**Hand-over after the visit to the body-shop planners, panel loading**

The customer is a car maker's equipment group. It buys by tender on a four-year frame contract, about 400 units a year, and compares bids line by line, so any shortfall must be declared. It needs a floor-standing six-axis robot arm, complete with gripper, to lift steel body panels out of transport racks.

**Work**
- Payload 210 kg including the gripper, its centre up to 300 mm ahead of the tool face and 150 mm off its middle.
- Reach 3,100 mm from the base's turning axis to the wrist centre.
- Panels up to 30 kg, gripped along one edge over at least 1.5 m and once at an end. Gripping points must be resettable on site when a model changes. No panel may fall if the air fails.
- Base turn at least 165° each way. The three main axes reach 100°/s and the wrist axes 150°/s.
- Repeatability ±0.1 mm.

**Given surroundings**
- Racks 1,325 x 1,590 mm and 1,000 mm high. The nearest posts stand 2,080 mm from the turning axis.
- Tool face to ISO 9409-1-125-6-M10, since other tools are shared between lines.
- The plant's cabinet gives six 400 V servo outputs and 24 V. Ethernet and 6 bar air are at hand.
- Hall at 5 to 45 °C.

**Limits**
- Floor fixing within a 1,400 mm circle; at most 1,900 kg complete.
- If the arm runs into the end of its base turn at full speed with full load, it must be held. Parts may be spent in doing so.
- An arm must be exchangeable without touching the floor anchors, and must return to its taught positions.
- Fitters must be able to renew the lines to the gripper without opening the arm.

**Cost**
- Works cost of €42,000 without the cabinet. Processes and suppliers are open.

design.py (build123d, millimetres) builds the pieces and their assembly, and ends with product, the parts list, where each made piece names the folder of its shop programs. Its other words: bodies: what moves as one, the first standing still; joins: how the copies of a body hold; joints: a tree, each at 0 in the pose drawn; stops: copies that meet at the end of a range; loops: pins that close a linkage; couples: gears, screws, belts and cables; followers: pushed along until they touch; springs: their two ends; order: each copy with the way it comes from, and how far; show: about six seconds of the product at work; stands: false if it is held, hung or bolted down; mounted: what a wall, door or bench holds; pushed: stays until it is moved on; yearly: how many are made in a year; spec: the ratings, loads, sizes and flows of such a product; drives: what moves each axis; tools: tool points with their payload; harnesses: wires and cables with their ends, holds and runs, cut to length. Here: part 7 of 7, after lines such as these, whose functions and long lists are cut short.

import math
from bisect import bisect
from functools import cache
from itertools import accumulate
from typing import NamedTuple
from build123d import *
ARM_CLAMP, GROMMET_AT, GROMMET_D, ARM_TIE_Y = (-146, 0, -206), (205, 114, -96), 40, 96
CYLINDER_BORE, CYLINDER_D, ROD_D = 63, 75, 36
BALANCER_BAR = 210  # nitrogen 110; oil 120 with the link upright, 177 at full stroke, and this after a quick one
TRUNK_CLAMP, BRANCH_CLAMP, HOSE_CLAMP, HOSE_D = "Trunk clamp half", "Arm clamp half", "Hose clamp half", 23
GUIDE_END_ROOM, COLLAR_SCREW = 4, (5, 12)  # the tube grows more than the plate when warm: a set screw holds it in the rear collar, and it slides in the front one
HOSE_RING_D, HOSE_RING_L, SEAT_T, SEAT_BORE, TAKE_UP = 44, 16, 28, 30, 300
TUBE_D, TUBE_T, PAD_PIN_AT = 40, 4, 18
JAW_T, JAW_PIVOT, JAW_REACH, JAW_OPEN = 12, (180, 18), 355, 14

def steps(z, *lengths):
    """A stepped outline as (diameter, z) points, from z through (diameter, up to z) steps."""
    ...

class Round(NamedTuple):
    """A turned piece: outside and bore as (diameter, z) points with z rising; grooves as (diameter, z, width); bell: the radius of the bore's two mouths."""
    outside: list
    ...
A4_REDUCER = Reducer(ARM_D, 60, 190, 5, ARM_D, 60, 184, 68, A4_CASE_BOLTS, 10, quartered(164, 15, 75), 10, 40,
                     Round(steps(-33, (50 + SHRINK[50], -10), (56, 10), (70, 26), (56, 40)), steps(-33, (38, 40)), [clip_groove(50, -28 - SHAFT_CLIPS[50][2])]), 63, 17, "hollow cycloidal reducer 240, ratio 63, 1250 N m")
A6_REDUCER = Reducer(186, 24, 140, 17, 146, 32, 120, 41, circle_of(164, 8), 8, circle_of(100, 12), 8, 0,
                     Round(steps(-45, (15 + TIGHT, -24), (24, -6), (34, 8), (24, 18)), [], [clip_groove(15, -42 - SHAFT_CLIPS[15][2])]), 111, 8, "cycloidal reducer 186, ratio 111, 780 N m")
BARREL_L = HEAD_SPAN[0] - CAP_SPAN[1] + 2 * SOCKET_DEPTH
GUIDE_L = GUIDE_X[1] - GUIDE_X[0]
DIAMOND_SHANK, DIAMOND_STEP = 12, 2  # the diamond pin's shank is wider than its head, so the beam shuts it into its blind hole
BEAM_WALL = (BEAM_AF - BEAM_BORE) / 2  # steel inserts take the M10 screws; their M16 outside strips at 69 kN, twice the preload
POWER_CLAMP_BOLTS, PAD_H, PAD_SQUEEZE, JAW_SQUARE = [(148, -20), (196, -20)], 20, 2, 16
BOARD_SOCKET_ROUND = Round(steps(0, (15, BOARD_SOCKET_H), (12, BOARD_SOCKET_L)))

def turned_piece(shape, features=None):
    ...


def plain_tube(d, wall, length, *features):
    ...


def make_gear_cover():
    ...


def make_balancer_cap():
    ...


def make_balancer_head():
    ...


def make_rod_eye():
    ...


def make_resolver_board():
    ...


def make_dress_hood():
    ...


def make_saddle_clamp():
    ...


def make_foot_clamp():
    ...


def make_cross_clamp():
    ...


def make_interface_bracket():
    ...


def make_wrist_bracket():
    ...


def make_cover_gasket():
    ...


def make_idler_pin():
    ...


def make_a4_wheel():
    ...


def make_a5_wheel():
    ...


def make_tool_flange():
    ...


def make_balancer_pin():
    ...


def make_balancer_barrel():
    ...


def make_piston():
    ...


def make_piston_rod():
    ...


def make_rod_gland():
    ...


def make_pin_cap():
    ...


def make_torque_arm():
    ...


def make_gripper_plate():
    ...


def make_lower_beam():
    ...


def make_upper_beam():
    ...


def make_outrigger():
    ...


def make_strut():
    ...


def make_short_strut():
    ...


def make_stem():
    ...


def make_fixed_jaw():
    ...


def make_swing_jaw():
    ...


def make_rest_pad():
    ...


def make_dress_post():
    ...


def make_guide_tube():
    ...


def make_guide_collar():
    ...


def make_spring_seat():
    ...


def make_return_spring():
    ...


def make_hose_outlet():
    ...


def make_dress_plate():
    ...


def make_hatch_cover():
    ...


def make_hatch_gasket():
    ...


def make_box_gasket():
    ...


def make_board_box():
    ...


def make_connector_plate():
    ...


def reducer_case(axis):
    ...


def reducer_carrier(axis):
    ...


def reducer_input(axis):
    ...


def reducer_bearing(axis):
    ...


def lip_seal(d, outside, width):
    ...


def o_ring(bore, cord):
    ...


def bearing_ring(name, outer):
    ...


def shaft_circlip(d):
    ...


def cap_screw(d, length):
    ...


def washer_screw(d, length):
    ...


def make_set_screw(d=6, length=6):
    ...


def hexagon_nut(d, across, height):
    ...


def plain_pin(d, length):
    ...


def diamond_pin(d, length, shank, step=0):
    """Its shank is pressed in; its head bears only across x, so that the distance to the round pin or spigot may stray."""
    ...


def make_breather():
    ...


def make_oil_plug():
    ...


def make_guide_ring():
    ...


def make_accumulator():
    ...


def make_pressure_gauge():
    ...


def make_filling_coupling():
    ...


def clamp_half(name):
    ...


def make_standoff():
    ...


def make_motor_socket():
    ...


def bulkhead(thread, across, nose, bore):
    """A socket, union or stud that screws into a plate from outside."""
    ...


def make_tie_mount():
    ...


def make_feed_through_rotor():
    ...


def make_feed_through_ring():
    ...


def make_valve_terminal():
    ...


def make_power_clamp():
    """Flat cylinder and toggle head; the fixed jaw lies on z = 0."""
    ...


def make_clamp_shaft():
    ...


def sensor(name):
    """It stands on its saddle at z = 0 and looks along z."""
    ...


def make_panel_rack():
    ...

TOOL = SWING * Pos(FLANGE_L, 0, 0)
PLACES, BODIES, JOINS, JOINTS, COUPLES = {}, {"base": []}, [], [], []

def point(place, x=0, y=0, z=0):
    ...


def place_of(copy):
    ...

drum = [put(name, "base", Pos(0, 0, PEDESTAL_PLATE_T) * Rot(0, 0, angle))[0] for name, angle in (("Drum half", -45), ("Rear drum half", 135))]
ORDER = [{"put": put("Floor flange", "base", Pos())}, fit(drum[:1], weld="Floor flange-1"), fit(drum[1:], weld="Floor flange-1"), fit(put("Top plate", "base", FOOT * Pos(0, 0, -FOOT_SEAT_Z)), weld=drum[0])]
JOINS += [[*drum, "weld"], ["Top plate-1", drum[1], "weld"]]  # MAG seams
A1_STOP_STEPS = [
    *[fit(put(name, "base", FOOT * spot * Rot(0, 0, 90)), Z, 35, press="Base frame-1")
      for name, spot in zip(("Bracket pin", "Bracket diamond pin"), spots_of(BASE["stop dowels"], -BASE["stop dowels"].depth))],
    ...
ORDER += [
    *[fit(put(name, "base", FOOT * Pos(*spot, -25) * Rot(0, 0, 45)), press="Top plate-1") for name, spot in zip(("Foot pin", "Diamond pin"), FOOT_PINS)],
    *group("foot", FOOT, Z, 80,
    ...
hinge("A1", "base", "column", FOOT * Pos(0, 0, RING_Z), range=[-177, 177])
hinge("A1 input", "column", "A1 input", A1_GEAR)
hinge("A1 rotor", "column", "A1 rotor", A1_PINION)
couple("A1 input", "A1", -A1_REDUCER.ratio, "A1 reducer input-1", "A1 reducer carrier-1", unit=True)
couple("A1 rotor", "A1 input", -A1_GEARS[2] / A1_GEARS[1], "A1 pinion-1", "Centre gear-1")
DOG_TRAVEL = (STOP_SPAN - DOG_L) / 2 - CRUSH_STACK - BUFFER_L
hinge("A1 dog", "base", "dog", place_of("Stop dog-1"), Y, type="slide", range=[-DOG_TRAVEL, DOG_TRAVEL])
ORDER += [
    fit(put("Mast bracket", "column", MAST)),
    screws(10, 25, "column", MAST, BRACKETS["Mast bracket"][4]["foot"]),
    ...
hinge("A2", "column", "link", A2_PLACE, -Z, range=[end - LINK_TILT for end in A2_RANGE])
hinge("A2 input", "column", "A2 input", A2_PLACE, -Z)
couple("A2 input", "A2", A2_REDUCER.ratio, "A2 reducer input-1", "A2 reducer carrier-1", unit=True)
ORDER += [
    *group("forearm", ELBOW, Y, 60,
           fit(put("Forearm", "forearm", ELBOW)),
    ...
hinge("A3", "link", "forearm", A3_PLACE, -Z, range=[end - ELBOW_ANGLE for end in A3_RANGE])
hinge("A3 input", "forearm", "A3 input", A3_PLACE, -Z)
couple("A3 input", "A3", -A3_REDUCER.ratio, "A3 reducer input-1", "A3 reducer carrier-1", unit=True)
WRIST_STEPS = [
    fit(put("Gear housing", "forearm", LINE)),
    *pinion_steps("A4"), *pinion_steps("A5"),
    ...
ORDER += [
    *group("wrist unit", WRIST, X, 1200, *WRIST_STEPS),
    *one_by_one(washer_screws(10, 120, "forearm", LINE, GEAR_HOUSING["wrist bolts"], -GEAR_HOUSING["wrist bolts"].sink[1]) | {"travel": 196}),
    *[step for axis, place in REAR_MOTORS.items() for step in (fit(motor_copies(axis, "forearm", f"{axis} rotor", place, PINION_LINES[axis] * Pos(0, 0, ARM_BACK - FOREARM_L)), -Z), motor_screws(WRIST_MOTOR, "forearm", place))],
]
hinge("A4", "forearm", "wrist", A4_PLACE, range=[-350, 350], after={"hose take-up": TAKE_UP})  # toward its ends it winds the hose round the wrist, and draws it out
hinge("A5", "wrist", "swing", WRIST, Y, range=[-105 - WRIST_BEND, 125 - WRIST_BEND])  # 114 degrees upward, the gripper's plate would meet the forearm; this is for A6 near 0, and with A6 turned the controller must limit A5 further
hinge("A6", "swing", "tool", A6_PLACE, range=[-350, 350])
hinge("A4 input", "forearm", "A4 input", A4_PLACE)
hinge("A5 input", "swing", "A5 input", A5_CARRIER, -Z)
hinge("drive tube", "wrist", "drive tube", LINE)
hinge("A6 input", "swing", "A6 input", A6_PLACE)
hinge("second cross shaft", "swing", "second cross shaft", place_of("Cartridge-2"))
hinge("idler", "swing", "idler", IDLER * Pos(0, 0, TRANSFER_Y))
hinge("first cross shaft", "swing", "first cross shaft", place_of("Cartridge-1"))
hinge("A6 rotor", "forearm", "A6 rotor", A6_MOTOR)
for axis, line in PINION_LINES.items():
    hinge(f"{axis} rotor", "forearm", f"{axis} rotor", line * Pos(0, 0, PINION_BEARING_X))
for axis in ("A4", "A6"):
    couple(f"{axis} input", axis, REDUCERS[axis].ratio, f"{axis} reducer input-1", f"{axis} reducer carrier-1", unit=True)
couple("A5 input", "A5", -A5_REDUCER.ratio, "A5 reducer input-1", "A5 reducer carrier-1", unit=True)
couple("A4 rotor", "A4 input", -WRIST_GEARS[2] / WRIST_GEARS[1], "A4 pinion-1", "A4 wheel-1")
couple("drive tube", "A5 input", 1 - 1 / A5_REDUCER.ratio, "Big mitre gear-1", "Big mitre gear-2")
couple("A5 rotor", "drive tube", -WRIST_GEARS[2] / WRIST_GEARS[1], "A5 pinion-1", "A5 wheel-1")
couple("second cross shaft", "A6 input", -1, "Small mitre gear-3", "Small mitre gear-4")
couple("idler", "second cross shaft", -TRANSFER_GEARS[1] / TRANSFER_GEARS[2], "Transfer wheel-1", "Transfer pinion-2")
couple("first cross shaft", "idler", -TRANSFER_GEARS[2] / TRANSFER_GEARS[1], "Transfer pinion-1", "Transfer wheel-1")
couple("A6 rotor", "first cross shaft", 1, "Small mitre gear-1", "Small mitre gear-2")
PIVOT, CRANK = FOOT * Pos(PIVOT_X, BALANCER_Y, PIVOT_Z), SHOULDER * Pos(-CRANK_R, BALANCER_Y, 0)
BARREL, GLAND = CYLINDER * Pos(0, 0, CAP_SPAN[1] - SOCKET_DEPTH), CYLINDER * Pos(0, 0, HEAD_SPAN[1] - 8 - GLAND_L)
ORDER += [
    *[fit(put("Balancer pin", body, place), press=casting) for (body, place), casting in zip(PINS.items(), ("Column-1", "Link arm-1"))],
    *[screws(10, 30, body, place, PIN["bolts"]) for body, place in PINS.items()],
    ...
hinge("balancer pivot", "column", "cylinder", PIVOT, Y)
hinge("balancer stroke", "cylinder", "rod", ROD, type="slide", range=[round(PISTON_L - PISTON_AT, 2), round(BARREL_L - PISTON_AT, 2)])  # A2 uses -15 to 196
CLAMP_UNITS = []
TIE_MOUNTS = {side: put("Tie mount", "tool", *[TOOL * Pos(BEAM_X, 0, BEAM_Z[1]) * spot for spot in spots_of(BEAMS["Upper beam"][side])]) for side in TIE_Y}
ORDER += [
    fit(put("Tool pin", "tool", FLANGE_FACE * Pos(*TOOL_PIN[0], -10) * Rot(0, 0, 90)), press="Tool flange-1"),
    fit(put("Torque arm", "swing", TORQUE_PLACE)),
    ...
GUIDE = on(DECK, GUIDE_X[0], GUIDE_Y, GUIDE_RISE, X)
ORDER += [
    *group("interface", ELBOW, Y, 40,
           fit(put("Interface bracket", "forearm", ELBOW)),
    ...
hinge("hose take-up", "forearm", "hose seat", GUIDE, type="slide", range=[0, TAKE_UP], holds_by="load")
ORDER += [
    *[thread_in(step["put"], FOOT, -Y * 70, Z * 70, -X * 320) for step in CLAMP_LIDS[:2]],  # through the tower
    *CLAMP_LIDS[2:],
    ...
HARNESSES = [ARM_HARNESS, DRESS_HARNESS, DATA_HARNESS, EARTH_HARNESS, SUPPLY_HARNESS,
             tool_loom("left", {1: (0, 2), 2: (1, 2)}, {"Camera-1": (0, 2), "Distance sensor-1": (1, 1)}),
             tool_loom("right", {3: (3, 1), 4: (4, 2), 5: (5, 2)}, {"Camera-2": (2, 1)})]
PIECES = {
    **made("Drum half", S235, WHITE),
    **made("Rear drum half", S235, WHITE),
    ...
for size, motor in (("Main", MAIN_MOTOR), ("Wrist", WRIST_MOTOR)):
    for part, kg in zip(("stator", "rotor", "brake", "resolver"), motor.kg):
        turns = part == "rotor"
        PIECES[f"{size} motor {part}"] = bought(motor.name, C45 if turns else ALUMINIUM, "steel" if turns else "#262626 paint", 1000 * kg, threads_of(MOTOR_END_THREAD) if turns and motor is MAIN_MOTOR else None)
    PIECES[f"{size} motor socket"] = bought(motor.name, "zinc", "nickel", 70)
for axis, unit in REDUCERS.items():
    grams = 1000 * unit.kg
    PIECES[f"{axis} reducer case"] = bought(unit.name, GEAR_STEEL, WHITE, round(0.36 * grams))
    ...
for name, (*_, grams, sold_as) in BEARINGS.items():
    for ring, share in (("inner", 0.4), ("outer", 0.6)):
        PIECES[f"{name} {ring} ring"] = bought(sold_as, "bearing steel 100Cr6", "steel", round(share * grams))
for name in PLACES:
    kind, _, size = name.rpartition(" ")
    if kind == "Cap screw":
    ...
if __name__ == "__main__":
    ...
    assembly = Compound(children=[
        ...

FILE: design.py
        PLACES["Idler pin"][0] * make_idler_pin(),  # Idler pin-1
        PLACES["Idler bearing inner ring"][0] * bearing_ring("Idler bearing", False),  # Idler bearing inner ring-1
        PLACES["Idler bearing outer ring"][0] * bearing_ring("Idler bearing", True),  # Idler bearing outer ring-1
        PLACES["Shaft circlip 17"][0] * shaft_circlip(17),  # Shaft circlip 17-1
        PLACES["Cover gasket"][0] * make_cover_gasket(),  # Cover gasket-1
        PLACES["Gear cover"][0] * make_gear_cover(),  # Gear cover-1
        PLACES["A6 reducer case"][0] * reducer_case("A6"),  # A6 reducer case-1
        PLACES["A6 reducer carrier"][0] * reducer_carrier("A6"),  # A6 reducer carrier-1
        PLACES["A6 reducer input"][0] * reducer_input("A6"),  # A6 reducer input-1
        *[place * reducer_bearing("A6") for place in PLACES["A6 main bearing"]],  # A6 main bearing
        PLACES["A6 output seal"][0] * lip_seal(A6_REDUCER.carrier - 1.4, A6_REDUCER.carrier + 12, 7),  # A6 output seal-1
        PLACES["A6 O-ring"][0] * o_ring(A6_REDUCER.spigot - 4, 2.5),  # A6 O-ring-1
        PLACES["Tool flange"][0] * make_tool_flange(),  # Tool flange-1
        PLACES["Flange pin"][0] * diamond_pin(8, 20, 10),  # Flange pin-1
        PLACES["A4 reducer case"][0] * reducer_case("A4"),  # A4 reducer case-1
        PLACES["A4 reducer carrier"][0] * reducer_carrier("A4"),  # A4 reducer carrier-1
        PLACES["A4 reducer input"][0] * reducer_input("A4"),  # A4 reducer input-1
        *[place * reducer_bearing("A4") for place in PLACES["A4 main bearing"]],  # A4 main bearing
        PLACES["A4 output seal"][0] * lip_seal(A4_REDUCER.carrier - 1.4, A4_REDUCER.carrier + 12, 7),  # A4 output seal-1
        PLACES["A4 wheel"][0] * make_a4_wheel(),  # A4 wheel-1
        PLACES["Shaft circlip 50"][0] * shaft_circlip(50),  # Shaft circlip 50-1
        PLACES["A5 wheel"][0] * make_a5_wheel(),  # A5 wheel-1
        PLACES["Shaft circlip 32"][0] * shaft_circlip(32),  # Shaft circlip 32-1
        *[place * make_balancer_pin() for place in PLACES["Balancer pin"]],  # Balancer pin
        PLACES["Balancer cap"][0] * make_balancer_cap(),  # Balancer cap-1
        *[place * bearing_ring("Eye bearing", False) for place in PLACES["Eye bearing inner ring"]],  # Eye bearing inner ring
        *[place * bearing_ring("Eye bearing", True) for place in PLACES["Eye bearing outer ring"]],  # Eye bearing outer ring
        PLACES["Balancer barrel"][0] * make_balancer_barrel(),  # Balancer barrel-1
        *[place * o_ring(70, 2.5) for place in PLACES["O-ring 70x2.5"]],  # O-ring 70x2.5
        PLACES["Piston"][0] * make_piston(),  # Piston-1
        PLACES["Piston seal"][0] * plain_tube(CYLINDER_BORE + 1.4, 6.2, 6),  # Piston seal-1
        PLACES["Piston rod"][0] * make_piston_rod(),  # Piston rod-1
        PLACES["Balancer head"][0] * make_balancer_head(),  # Balancer head-1
        PLACES["Rod gland"][0] * make_rod_gland(),  # Rod gland-1
        PLACES["O-ring 52x2.5"][0] * o_ring(52, 2.5),  # O-ring 52x2.5-1
        PLACES["Rod seal"][0] * plain_tube(46.2, 5.8, 7),  # Rod seal-1
        PLACES["Rod wiper"][0] * lip_seal(ROD_D - 0.8, 44.1, 7),  # Rod wiper-1
        *[place * make_guide_ring() for place in PLACES["Guide ring"]],  # Guide ring
        PLACES["Breather"][0] * make_breather(),  # Breather-1
        *[place * plain_pin(12, -360) for place in PLACES["Tie rod"]],  # Tie rod
        *[place * hexagon_nut(12, 18, 10.8) for place in PLACES["Tie nut"]],  # Tie nut
        *[place * plain_tube(26, 3.65, 1.5) for place in PLACES["Bonded seal"]],  # Bonded seal
        *[place * make_accumulator() for place in PLACES["Accumulator"]],  # Accumulator
        PLACES["Filling coupling"][0] * make_filling_coupling(),  # Filling coupling-1
        PLACES["Pressure gauge"][0] * make_pressure_gauge(),  # Pressure gauge-1
        PLACES["Rupture plug"][0] * make_oil_plug(),  # Rupture plug-1
        PLACES["Rod eye"][0] * make_rod_eye(),  # Rod eye-1
        *[place * make_pin_cap() for place in PLACES["Pin cap"]],  # Pin cap
        *[place * make_tie_mount() for place in PLACES["Tie mount"]],  # Tie mount
        *[place * diamond_pin(10, 20, 10) for place in PLACES["Tool pin"]],  # Tool pin
        *[place * plain_pin(10, 30) for place in PLACES["Beam pin"]],  # Beam pin
        *[place * diamond_pin(10, DIAMOND_SHANK + 10, DIAMOND_SHANK, DIAMOND_STEP) for place in PLACES["Beam diamond pin"]],  # Beam diamond pin
        PLACES["Torque arm"][0] * make_torque_arm(),  # Torque arm-1
        PLACES["Wrist bracket"][0] * make_wrist_bracket(),  # Wrist bracket-1
        *[place * clamp_half("Hose clamp half") for place in PLACES["Hose clamp half"]],  # Hose clamp half
        PLACES["Feed-through rotor"][0] * make_feed_through_rotor(),  # Feed-through rotor-1
        PLACES["Feed-through ring"][0] * make_feed_through_ring(),  # Feed-through ring-1
        PLACES["Gripper plate"][0] * make_gripper_plate(),  # Gripper plate-1
        PLACES["Lower beam"][0] * make_lower_beam(),  # Lower beam-1
        PLACES["Upper beam"][0] * make_upper_beam(),  # Upper beam-1
        *[place * plain_tube(16, 3, BEAM_WALL) for place in PLACES["Thread insert"]],  # Thread insert
        PLACES["Valve terminal"][0] * make_valve_terminal(),  # Valve terminal-1
        *[place * make_foot_clamp() for place in PLACES["Foot clamp"]],  # Foot clamp
        *[place * make_stem() for place in PLACES["Stem"]],  # Stem
        *[place * make_saddle_clamp() for place in PLACES["Saddle clamp"]],  # Saddle clamp
        *[place * make_fixed_jaw() for place in PLACES["Fixed jaw"]],  # Fixed jaw
        *[place * make_power_clamp() for place in PLACES["Power clamp"]],  # Power clamp
        *[place * make_clamp_shaft() for place in PLACES["Clamp shaft"]],  # Clamp shaft
        *[place * turned_piece(Round(steps(-12, (6, 0), (25, PAD_H)))) for place in PLACES["Jaw pad"]],  # Jaw pad
        *[place * make_swing_jaw() for place in PLACES["Swing jaw"]],  # Swing jaw
        *[place * plain_tube(24, 7.8, 2) for place in PLACES["Jaw washer"]],  # Jaw washer
        *[place * make_outrigger() for place in PLACES["Outrigger"]],  # Outrigger
        *[place * make_rest_pad() for place in PLACES["Rest pad"]],  # Rest pad
        *[place * plain_tube(5, 1, TUBE_D) for place in PLACES["Spring pin"]],  # Spring pin
        *[place * make_strut() for place in PLACES["Strut"]],  # Strut
        *[place * sensor("Camera") for place in PLACES["Camera"]],  # Camera
        *[place * make_cross_clamp() for place in PLACES["Cross clamp"]],  # Cross clamp
        *[place * turned_piece(Round(steps(-12, (TUBE_D - 2 * TUBE_T + 0.15, 0), (TUBE_D, 3)), [(26, -12), (26, 0), (0, 0)])) for place in PLACES["Tube plug"]],  # Tube plug
        *[place * make_short_strut() for place in PLACES["Short strut"]],  # Short strut
        PLACES["Distance sensor"][0] * sensor("Distance sensor"),  # Distance sensor-1
        *[place * make_dress_post() for place in PLACES["Dress post"]],  # Dress post
        PLACES["Guide tube"][0] * make_guide_tube(),  # Guide tube-1
        *[place * make_guide_collar() for place in PLACES["Guide collar"]],  # Guide collar
        PLACES["Collar screw"][0] * make_set_screw(*COLLAR_SCREW),  # Collar screw-1
        PLACES["Spring seat"][0] * make_spring_seat(),  # Spring seat-1
        PLACES["Hose ring"][0] * plain_tube(HOSE_RING_D + 0.1, (HOSE_RING_D + 0.1 - HOSE_D) / 2, HOSE_RING_L),  # Hose ring-1
        PLACES["Return spring"][0] * make_return_spring(),  # Return spring-1
        PLACES["Hose outlet"][0] * make_hose_outlet(),  # Hose outlet-1
        PLACES["Dress plate"][0] * make_dress_plate(),  # Dress plate-1
        PLACES["Grommet"][0] * turned_piece(Round(steps(-16, (GROMMET_D + 0.4, 0), (48, 5)), steps(-16, (13, 5)))),  # Grommet-1
        PLACES["Hatch cover"][0] * make_hatch_cover(),  # Hatch cover-1
        PLACES["Hatch gasket"][0] * make_hatch_gasket(),  # Hatch gasket-1
        PLACES["Dress hood"][0] * make_dress_hood(),  # Dress hood-1
        PLACES["Connector plate"][0] * make_connector_plate(),  # Connector plate-1
        PLACES["Motor socket"][0] * make_motor_socket(),  # Motor socket-1
        PLACES["Data socket"][0] * bulkhead(20, 26, 23, 17),  # Data socket-1
        PLACES["Tool socket"][0] * bulkhead(16, 19, 12, 8),  # Tool socket-1
        *[place * bulkhead(16, 19, 15, 8) for place in PLACES["Air union"]],  # Air union
        PLACES["Bus coupler"][0] * bulkhead(16, 19, 12, 8),  # Bus coupler-1
        PLACES["Interface bracket"][0] * make_interface_bracket(),  # Interface bracket-1
        PLACES["Earth stud"][0] * bulkhead(8, 13, 8, 0),  # Earth stud-1
        PLACES["Lock nut M20"][0] * hexagon_nut(20, 24, 3),  # Lock nut M20-1
        *[place * hexagon_nut(16, 19, 2.8) for place in PLACES["Lock nut M16"]],  # Lock nut M16
        PLACES["Earth nut"][0] * hexagon_nut(8, 13, 6.8),  # Earth nut-1
        *[place * make_standoff() for place in PLACES["Standoff"]],  # Standoff
        PLACES["Resolver board"][0] * make_resolver_board(),  # Resolver board-1
        *[place * turned_piece(BOARD_SOCKET_ROUND) for place in PLACES["Board socket"]],  # Board socket
        PLACES["Box gasket"][0] * make_box_gasket(),  # Box gasket-1
        PLACES["Board box"][0] * make_board_box(),  # Board box-1
        *[place * hexagon_nut(12, 14, 2.5) for place in PLACES["Lock nut M12"]],  # Lock nut M12
        PLACES["Panel rack"][0] * make_panel_rack(),  # Panel rack-1
        *[place * cap_screw(3, 6) for place in PLACES["Cap screw M3x6"]],  # Cap screw M3x6
        *[place * cap_screw(4, 10) for place in PLACES["Cap screw M4x10"]],  # Cap screw M4x10
        *[place * cap_screw(4, 35) for place in PLACES["Cap screw M4x35"]],  # Cap screw M4x35
        *[place * cap_screw(5, 12) for place in PLACES["Cap screw M5x12"]],  # Cap screw M5x12
        *[place * cap_screw(5, 16) for place in PLACES["Cap screw M5x16"]],  # Cap screw M5x16
        *[place * cap_screw(5, 20) for place in PLACES["Cap screw M5x20"]],  # Cap screw M5x20
        PLACES["Cap screw M6x10"][0] * cap_screw(6, 10),  # Cap screw M6x10-1
        *[place * cap_screw(6, 16) for place in PLACES["Cap screw M6x16"]],  # Cap screw M6x16
        *[place * cap_screw(6, 25) for place in PLACES["Cap screw M6x25"]],  # Cap screw M6x25
        *[place * cap_screw(6, 30) for place in PLACES["Cap screw M6x30"]],  # Cap screw M6x30
        *[place * cap_screw(6, 35) for place in PLACES["Cap screw M6x35"]],  # Cap screw M6x35
        *[place * cap_screw(6, 40) for place in PLACES["Cap screw M6x40"]],  # Cap screw M6x40
        *[place * cap_screw(6, 45) for place in PLACES["Cap screw M6x45"]],  # Cap screw M6x45
        *[place * cap_screw(6, 60) for place in PLACES["Cap screw M6x60"]],  # Cap screw M6x60
        *[place * cap_screw(8, 12) for place in PLACES["Cap screw M8x12"]],  # Cap screw M8x12
        *[place * cap_screw(8, 16) for place in PLACES["Cap screw M8x16"]],  # Cap screw M8x16
        *[place * cap_screw(8, 20) for place in PLACES["Cap screw M8x20"]],  # Cap screw M8x20
        *[place * cap_screw(8, 25) for place in PLACES["Cap screw M8x25"]],  # Cap screw M8x25
        *[place * cap_screw(8, 35) for place in PLACES["Cap screw M8x35"]],  # Cap screw M8x35
        *[place * cap_screw(8, 40) for place in PLACES["Cap screw M8x40"]],  # Cap screw M8x40
        *[place * cap_screw(8, 55) for place in PLACES["Cap screw M8x55"]],  # Cap screw M8x55
        *[place * cap_screw(8, 60) for place in PLACES["Cap screw M8x60"]],  # Cap screw M8x60
        *[place * cap_screw(8, 65) for place in PLACES["Cap screw M8x65"]],  # Cap screw M8x65
        *[place * cap_screw(10, 25) for place in PLACES["Cap screw M10x25"]],  # Cap screw M10x25
        *[place * cap_screw(10, 30) for place in PLACES["Cap screw M10x30"]],  # Cap screw M10x30
        *[place * cap_screw(10, 35) for place in PLACES["Cap screw M10x35"]],  # Cap screw M10x35
        *[place * cap_screw(10, 75) for place in PLACES["Cap screw M10x75"]],  # Cap screw M10x75
        *[place * cap_screw(10, 80) for place in PLACES["Cap screw M10x80"]],  # Cap screw M10x80
        *[place * cap_screw(12, 35) for place in PLACES["Cap screw M12x35"]],  # Cap screw M12x35
        PLACES["Cap screw M12x45"][0] * cap_screw(12, 45),  # Cap screw M12x45-1
        *[place * cap_screw(12, 55) for place in PLACES["Cap screw M12x55"]],  # Cap screw M12x55
        *[place * cap_screw(12, 60) for place in PLACES["Cap screw M12x60"]],  # Cap screw M12x60
        *[place * cap_screw(16, 50) for place in PLACES["Cap screw M16x50"]],  # Cap screw M16x50
        *[place * cap_screw(16, 55) for place in PLACES["Cap screw M16x55"]],  # Cap screw M16x55
        *[place * cap_screw(16, 60) for place in PLACES["Cap screw M16x60"]],  # Cap screw M16x60
        *[place * cap_screw(16, 65) for place in PLACES["Cap screw M16x65"]],  # Cap screw M16x65
        *[place * cap_screw(16, 70) for place in PLACES["Cap screw M16x70"]],  # Cap screw M16x70
        *[place * cap_screw(16, 75) for place in PLACES["Cap screw M16x75"]],  # Cap screw M16x75
        *[place * washer_screw(8, 45) for place in PLACES["Washer screw M8x45"]],  # Washer screw M8x45
        *[place * washer_screw(8, 55) for place in PLACES["Washer screw M8x55"]],  # Washer screw M8x55
        *[place * washer_screw(10, 35) for place in PLACES["Washer screw M10x35"]],  # Washer screw M10x35
        *[place * washer_screw(10, 40) for place in PLACES["Washer screw M10x40"]],  # Washer screw M10x40
        *[place * washer_screw(10, 60) for place in PLACES["Washer screw M10x60"]],  # Washer screw M10x60
        *[place * washer_screw(10, 120) for place in PLACES["Washer screw M10x120"]],  # Washer screw M10x120
    ])

JAWS = [f"jaw {k}" for k in range(1, len(CLAMP_UNITS) + 1)]
MOTORS = {"A1": ("Main", 1), "A2": ("Main", 2), "A3": ("Main", 3), "A4": ("Wrist", 2), "A5": ("Wrist", 3), "A6": ("Wrist", 1)}
# Each rating is the lower of the reducer's and the motor's: at 80% efficiency the motors give 6480, 6940, 6940, 1510, 1510 and 980 N m, and three times that at peak.
# Rated is what a motor holds without end, at standstill and up to its 5.7 or 2.6 kW; speed is reached for a second or so in a move, not together with that torque.
# The counterbalance takes 4,850 N m off A2 with the link 45 degrees forward and 7,090 at 85; its pull isn't in these numbers
RATINGS = {"A1": (4900, 12000, 123), "A2": (6900, 17500, 115), "A3": (6600, 16500, 112), "A4": (1250, 3100, 179), "A5": (1250, 3100, 172), "A6": (780, 1900, 219)}  # rated, peak, speed

product = {
    "name": "Six-axis robot, 210 kg, with pedestal and panel gripper",
    "yearly": 400,  # long-reach arms fitted out for loading panel racks
    "pieces": PIECES,
    "bodies": BODIES,
    "joins": JOINS,
    "joints": JOINTS,
    "couples": COUPLES,
    "loops": [{"between": ["rod", "link"], "at": point(CRANK), "axis": [0, 1, 0]}],
    "followers": [{"joint": "A1 dog", "between": ["Stop dog-1", "Column-1"], "pushed": True}],
    "stops": [{"joint": "A1 dog", "at": -DOG_TRAVEL, "between": ["Stop dog-1", "Stop buffer-1"]}, {"joint": "A1 dog", "at": DOG_TRAVEL, "between": ["Stop dog-1", "Stop buffer-2"]},
              {"joint": "hose take-up", "at": 0, "between": ["Spring seat-1", "Guide collar-1"]}, {"joint": "hose take-up", "at": TAKE_UP, "between": ["Spring seat-1", "Guide collar-2"]}],
    "springs": [{"copy": "Return spring-1", "from": ["hose seat", point(GUIDE, z=SEAT_T)], "to": ["forearm", point(GUIDE, z=GUIDE_L)]}],
    "drives": [*[{"joint": axis, "by": [f"{size} motor stator-{k}", f"{size} motor rotor-{k}"], **dict(zip(("rated", "peak", "speed"), RATINGS[axis])), "brake": True,
                  **({"with": {"A5": "A4", "A6": "A5"}[axis]} if axis in ("A5", "A6") else {})} for axis, (size, k) in MOTORS.items()],  # the A6 motor turns with A4 too
               *[{"joint": jaw, "by": [f"Power clamp-{k}", f"Clamp shaft-{k}"], "rated": 30, "peak": 120, "speed": 120} for k, jaw in enumerate(JAWS, 1)]],
    "tools": [{"on": "Tool flange-1", "at": point(TOOL), "payload_kg": 210}],  # the gripper's 93 kg are part of it, and aren't taken off here
    "harnesses": HARNESSES,
    "order": ORDER,
    "show": [{"move": {jaw: 45 for jaw in JAWS}, "seconds": 0.6},
             {"move": {"A1": 6, "A2": 22, "A3": -32, "A5": 62, "A6": 6}, "seconds": 1.4},
             {"move": {jaw: -JAW_OPEN for jaw in JAWS}, "seconds": 0.6},
             {"move": {"A1": -70, "A2": -20, "A3": -10, "A4": 50, "A5": 20, "A6": -90}, "seconds": 1.8},
             {"move": {"A1": 0, "A2": 0, "A3": 0, "A4": 0, "A5": 0, "A6": 0}, "seconds": 1.8}],
    "stands": False,
    "mounted": ["Floor flange-1", "Panel rack-1"],
    "spec": {"loads": [{"in": "Balancer barrel-1", "bar": BALANCER_BAR}],
             "flows": [{"of": "oil", "bar": BALANCER_BAR, "in": point(BARREL, 25, 0, BARREL_L - 20), "out": point(place_of("Accumulator-1"), z=-10), "bore": 6}],
             "grams": 1670000},
}
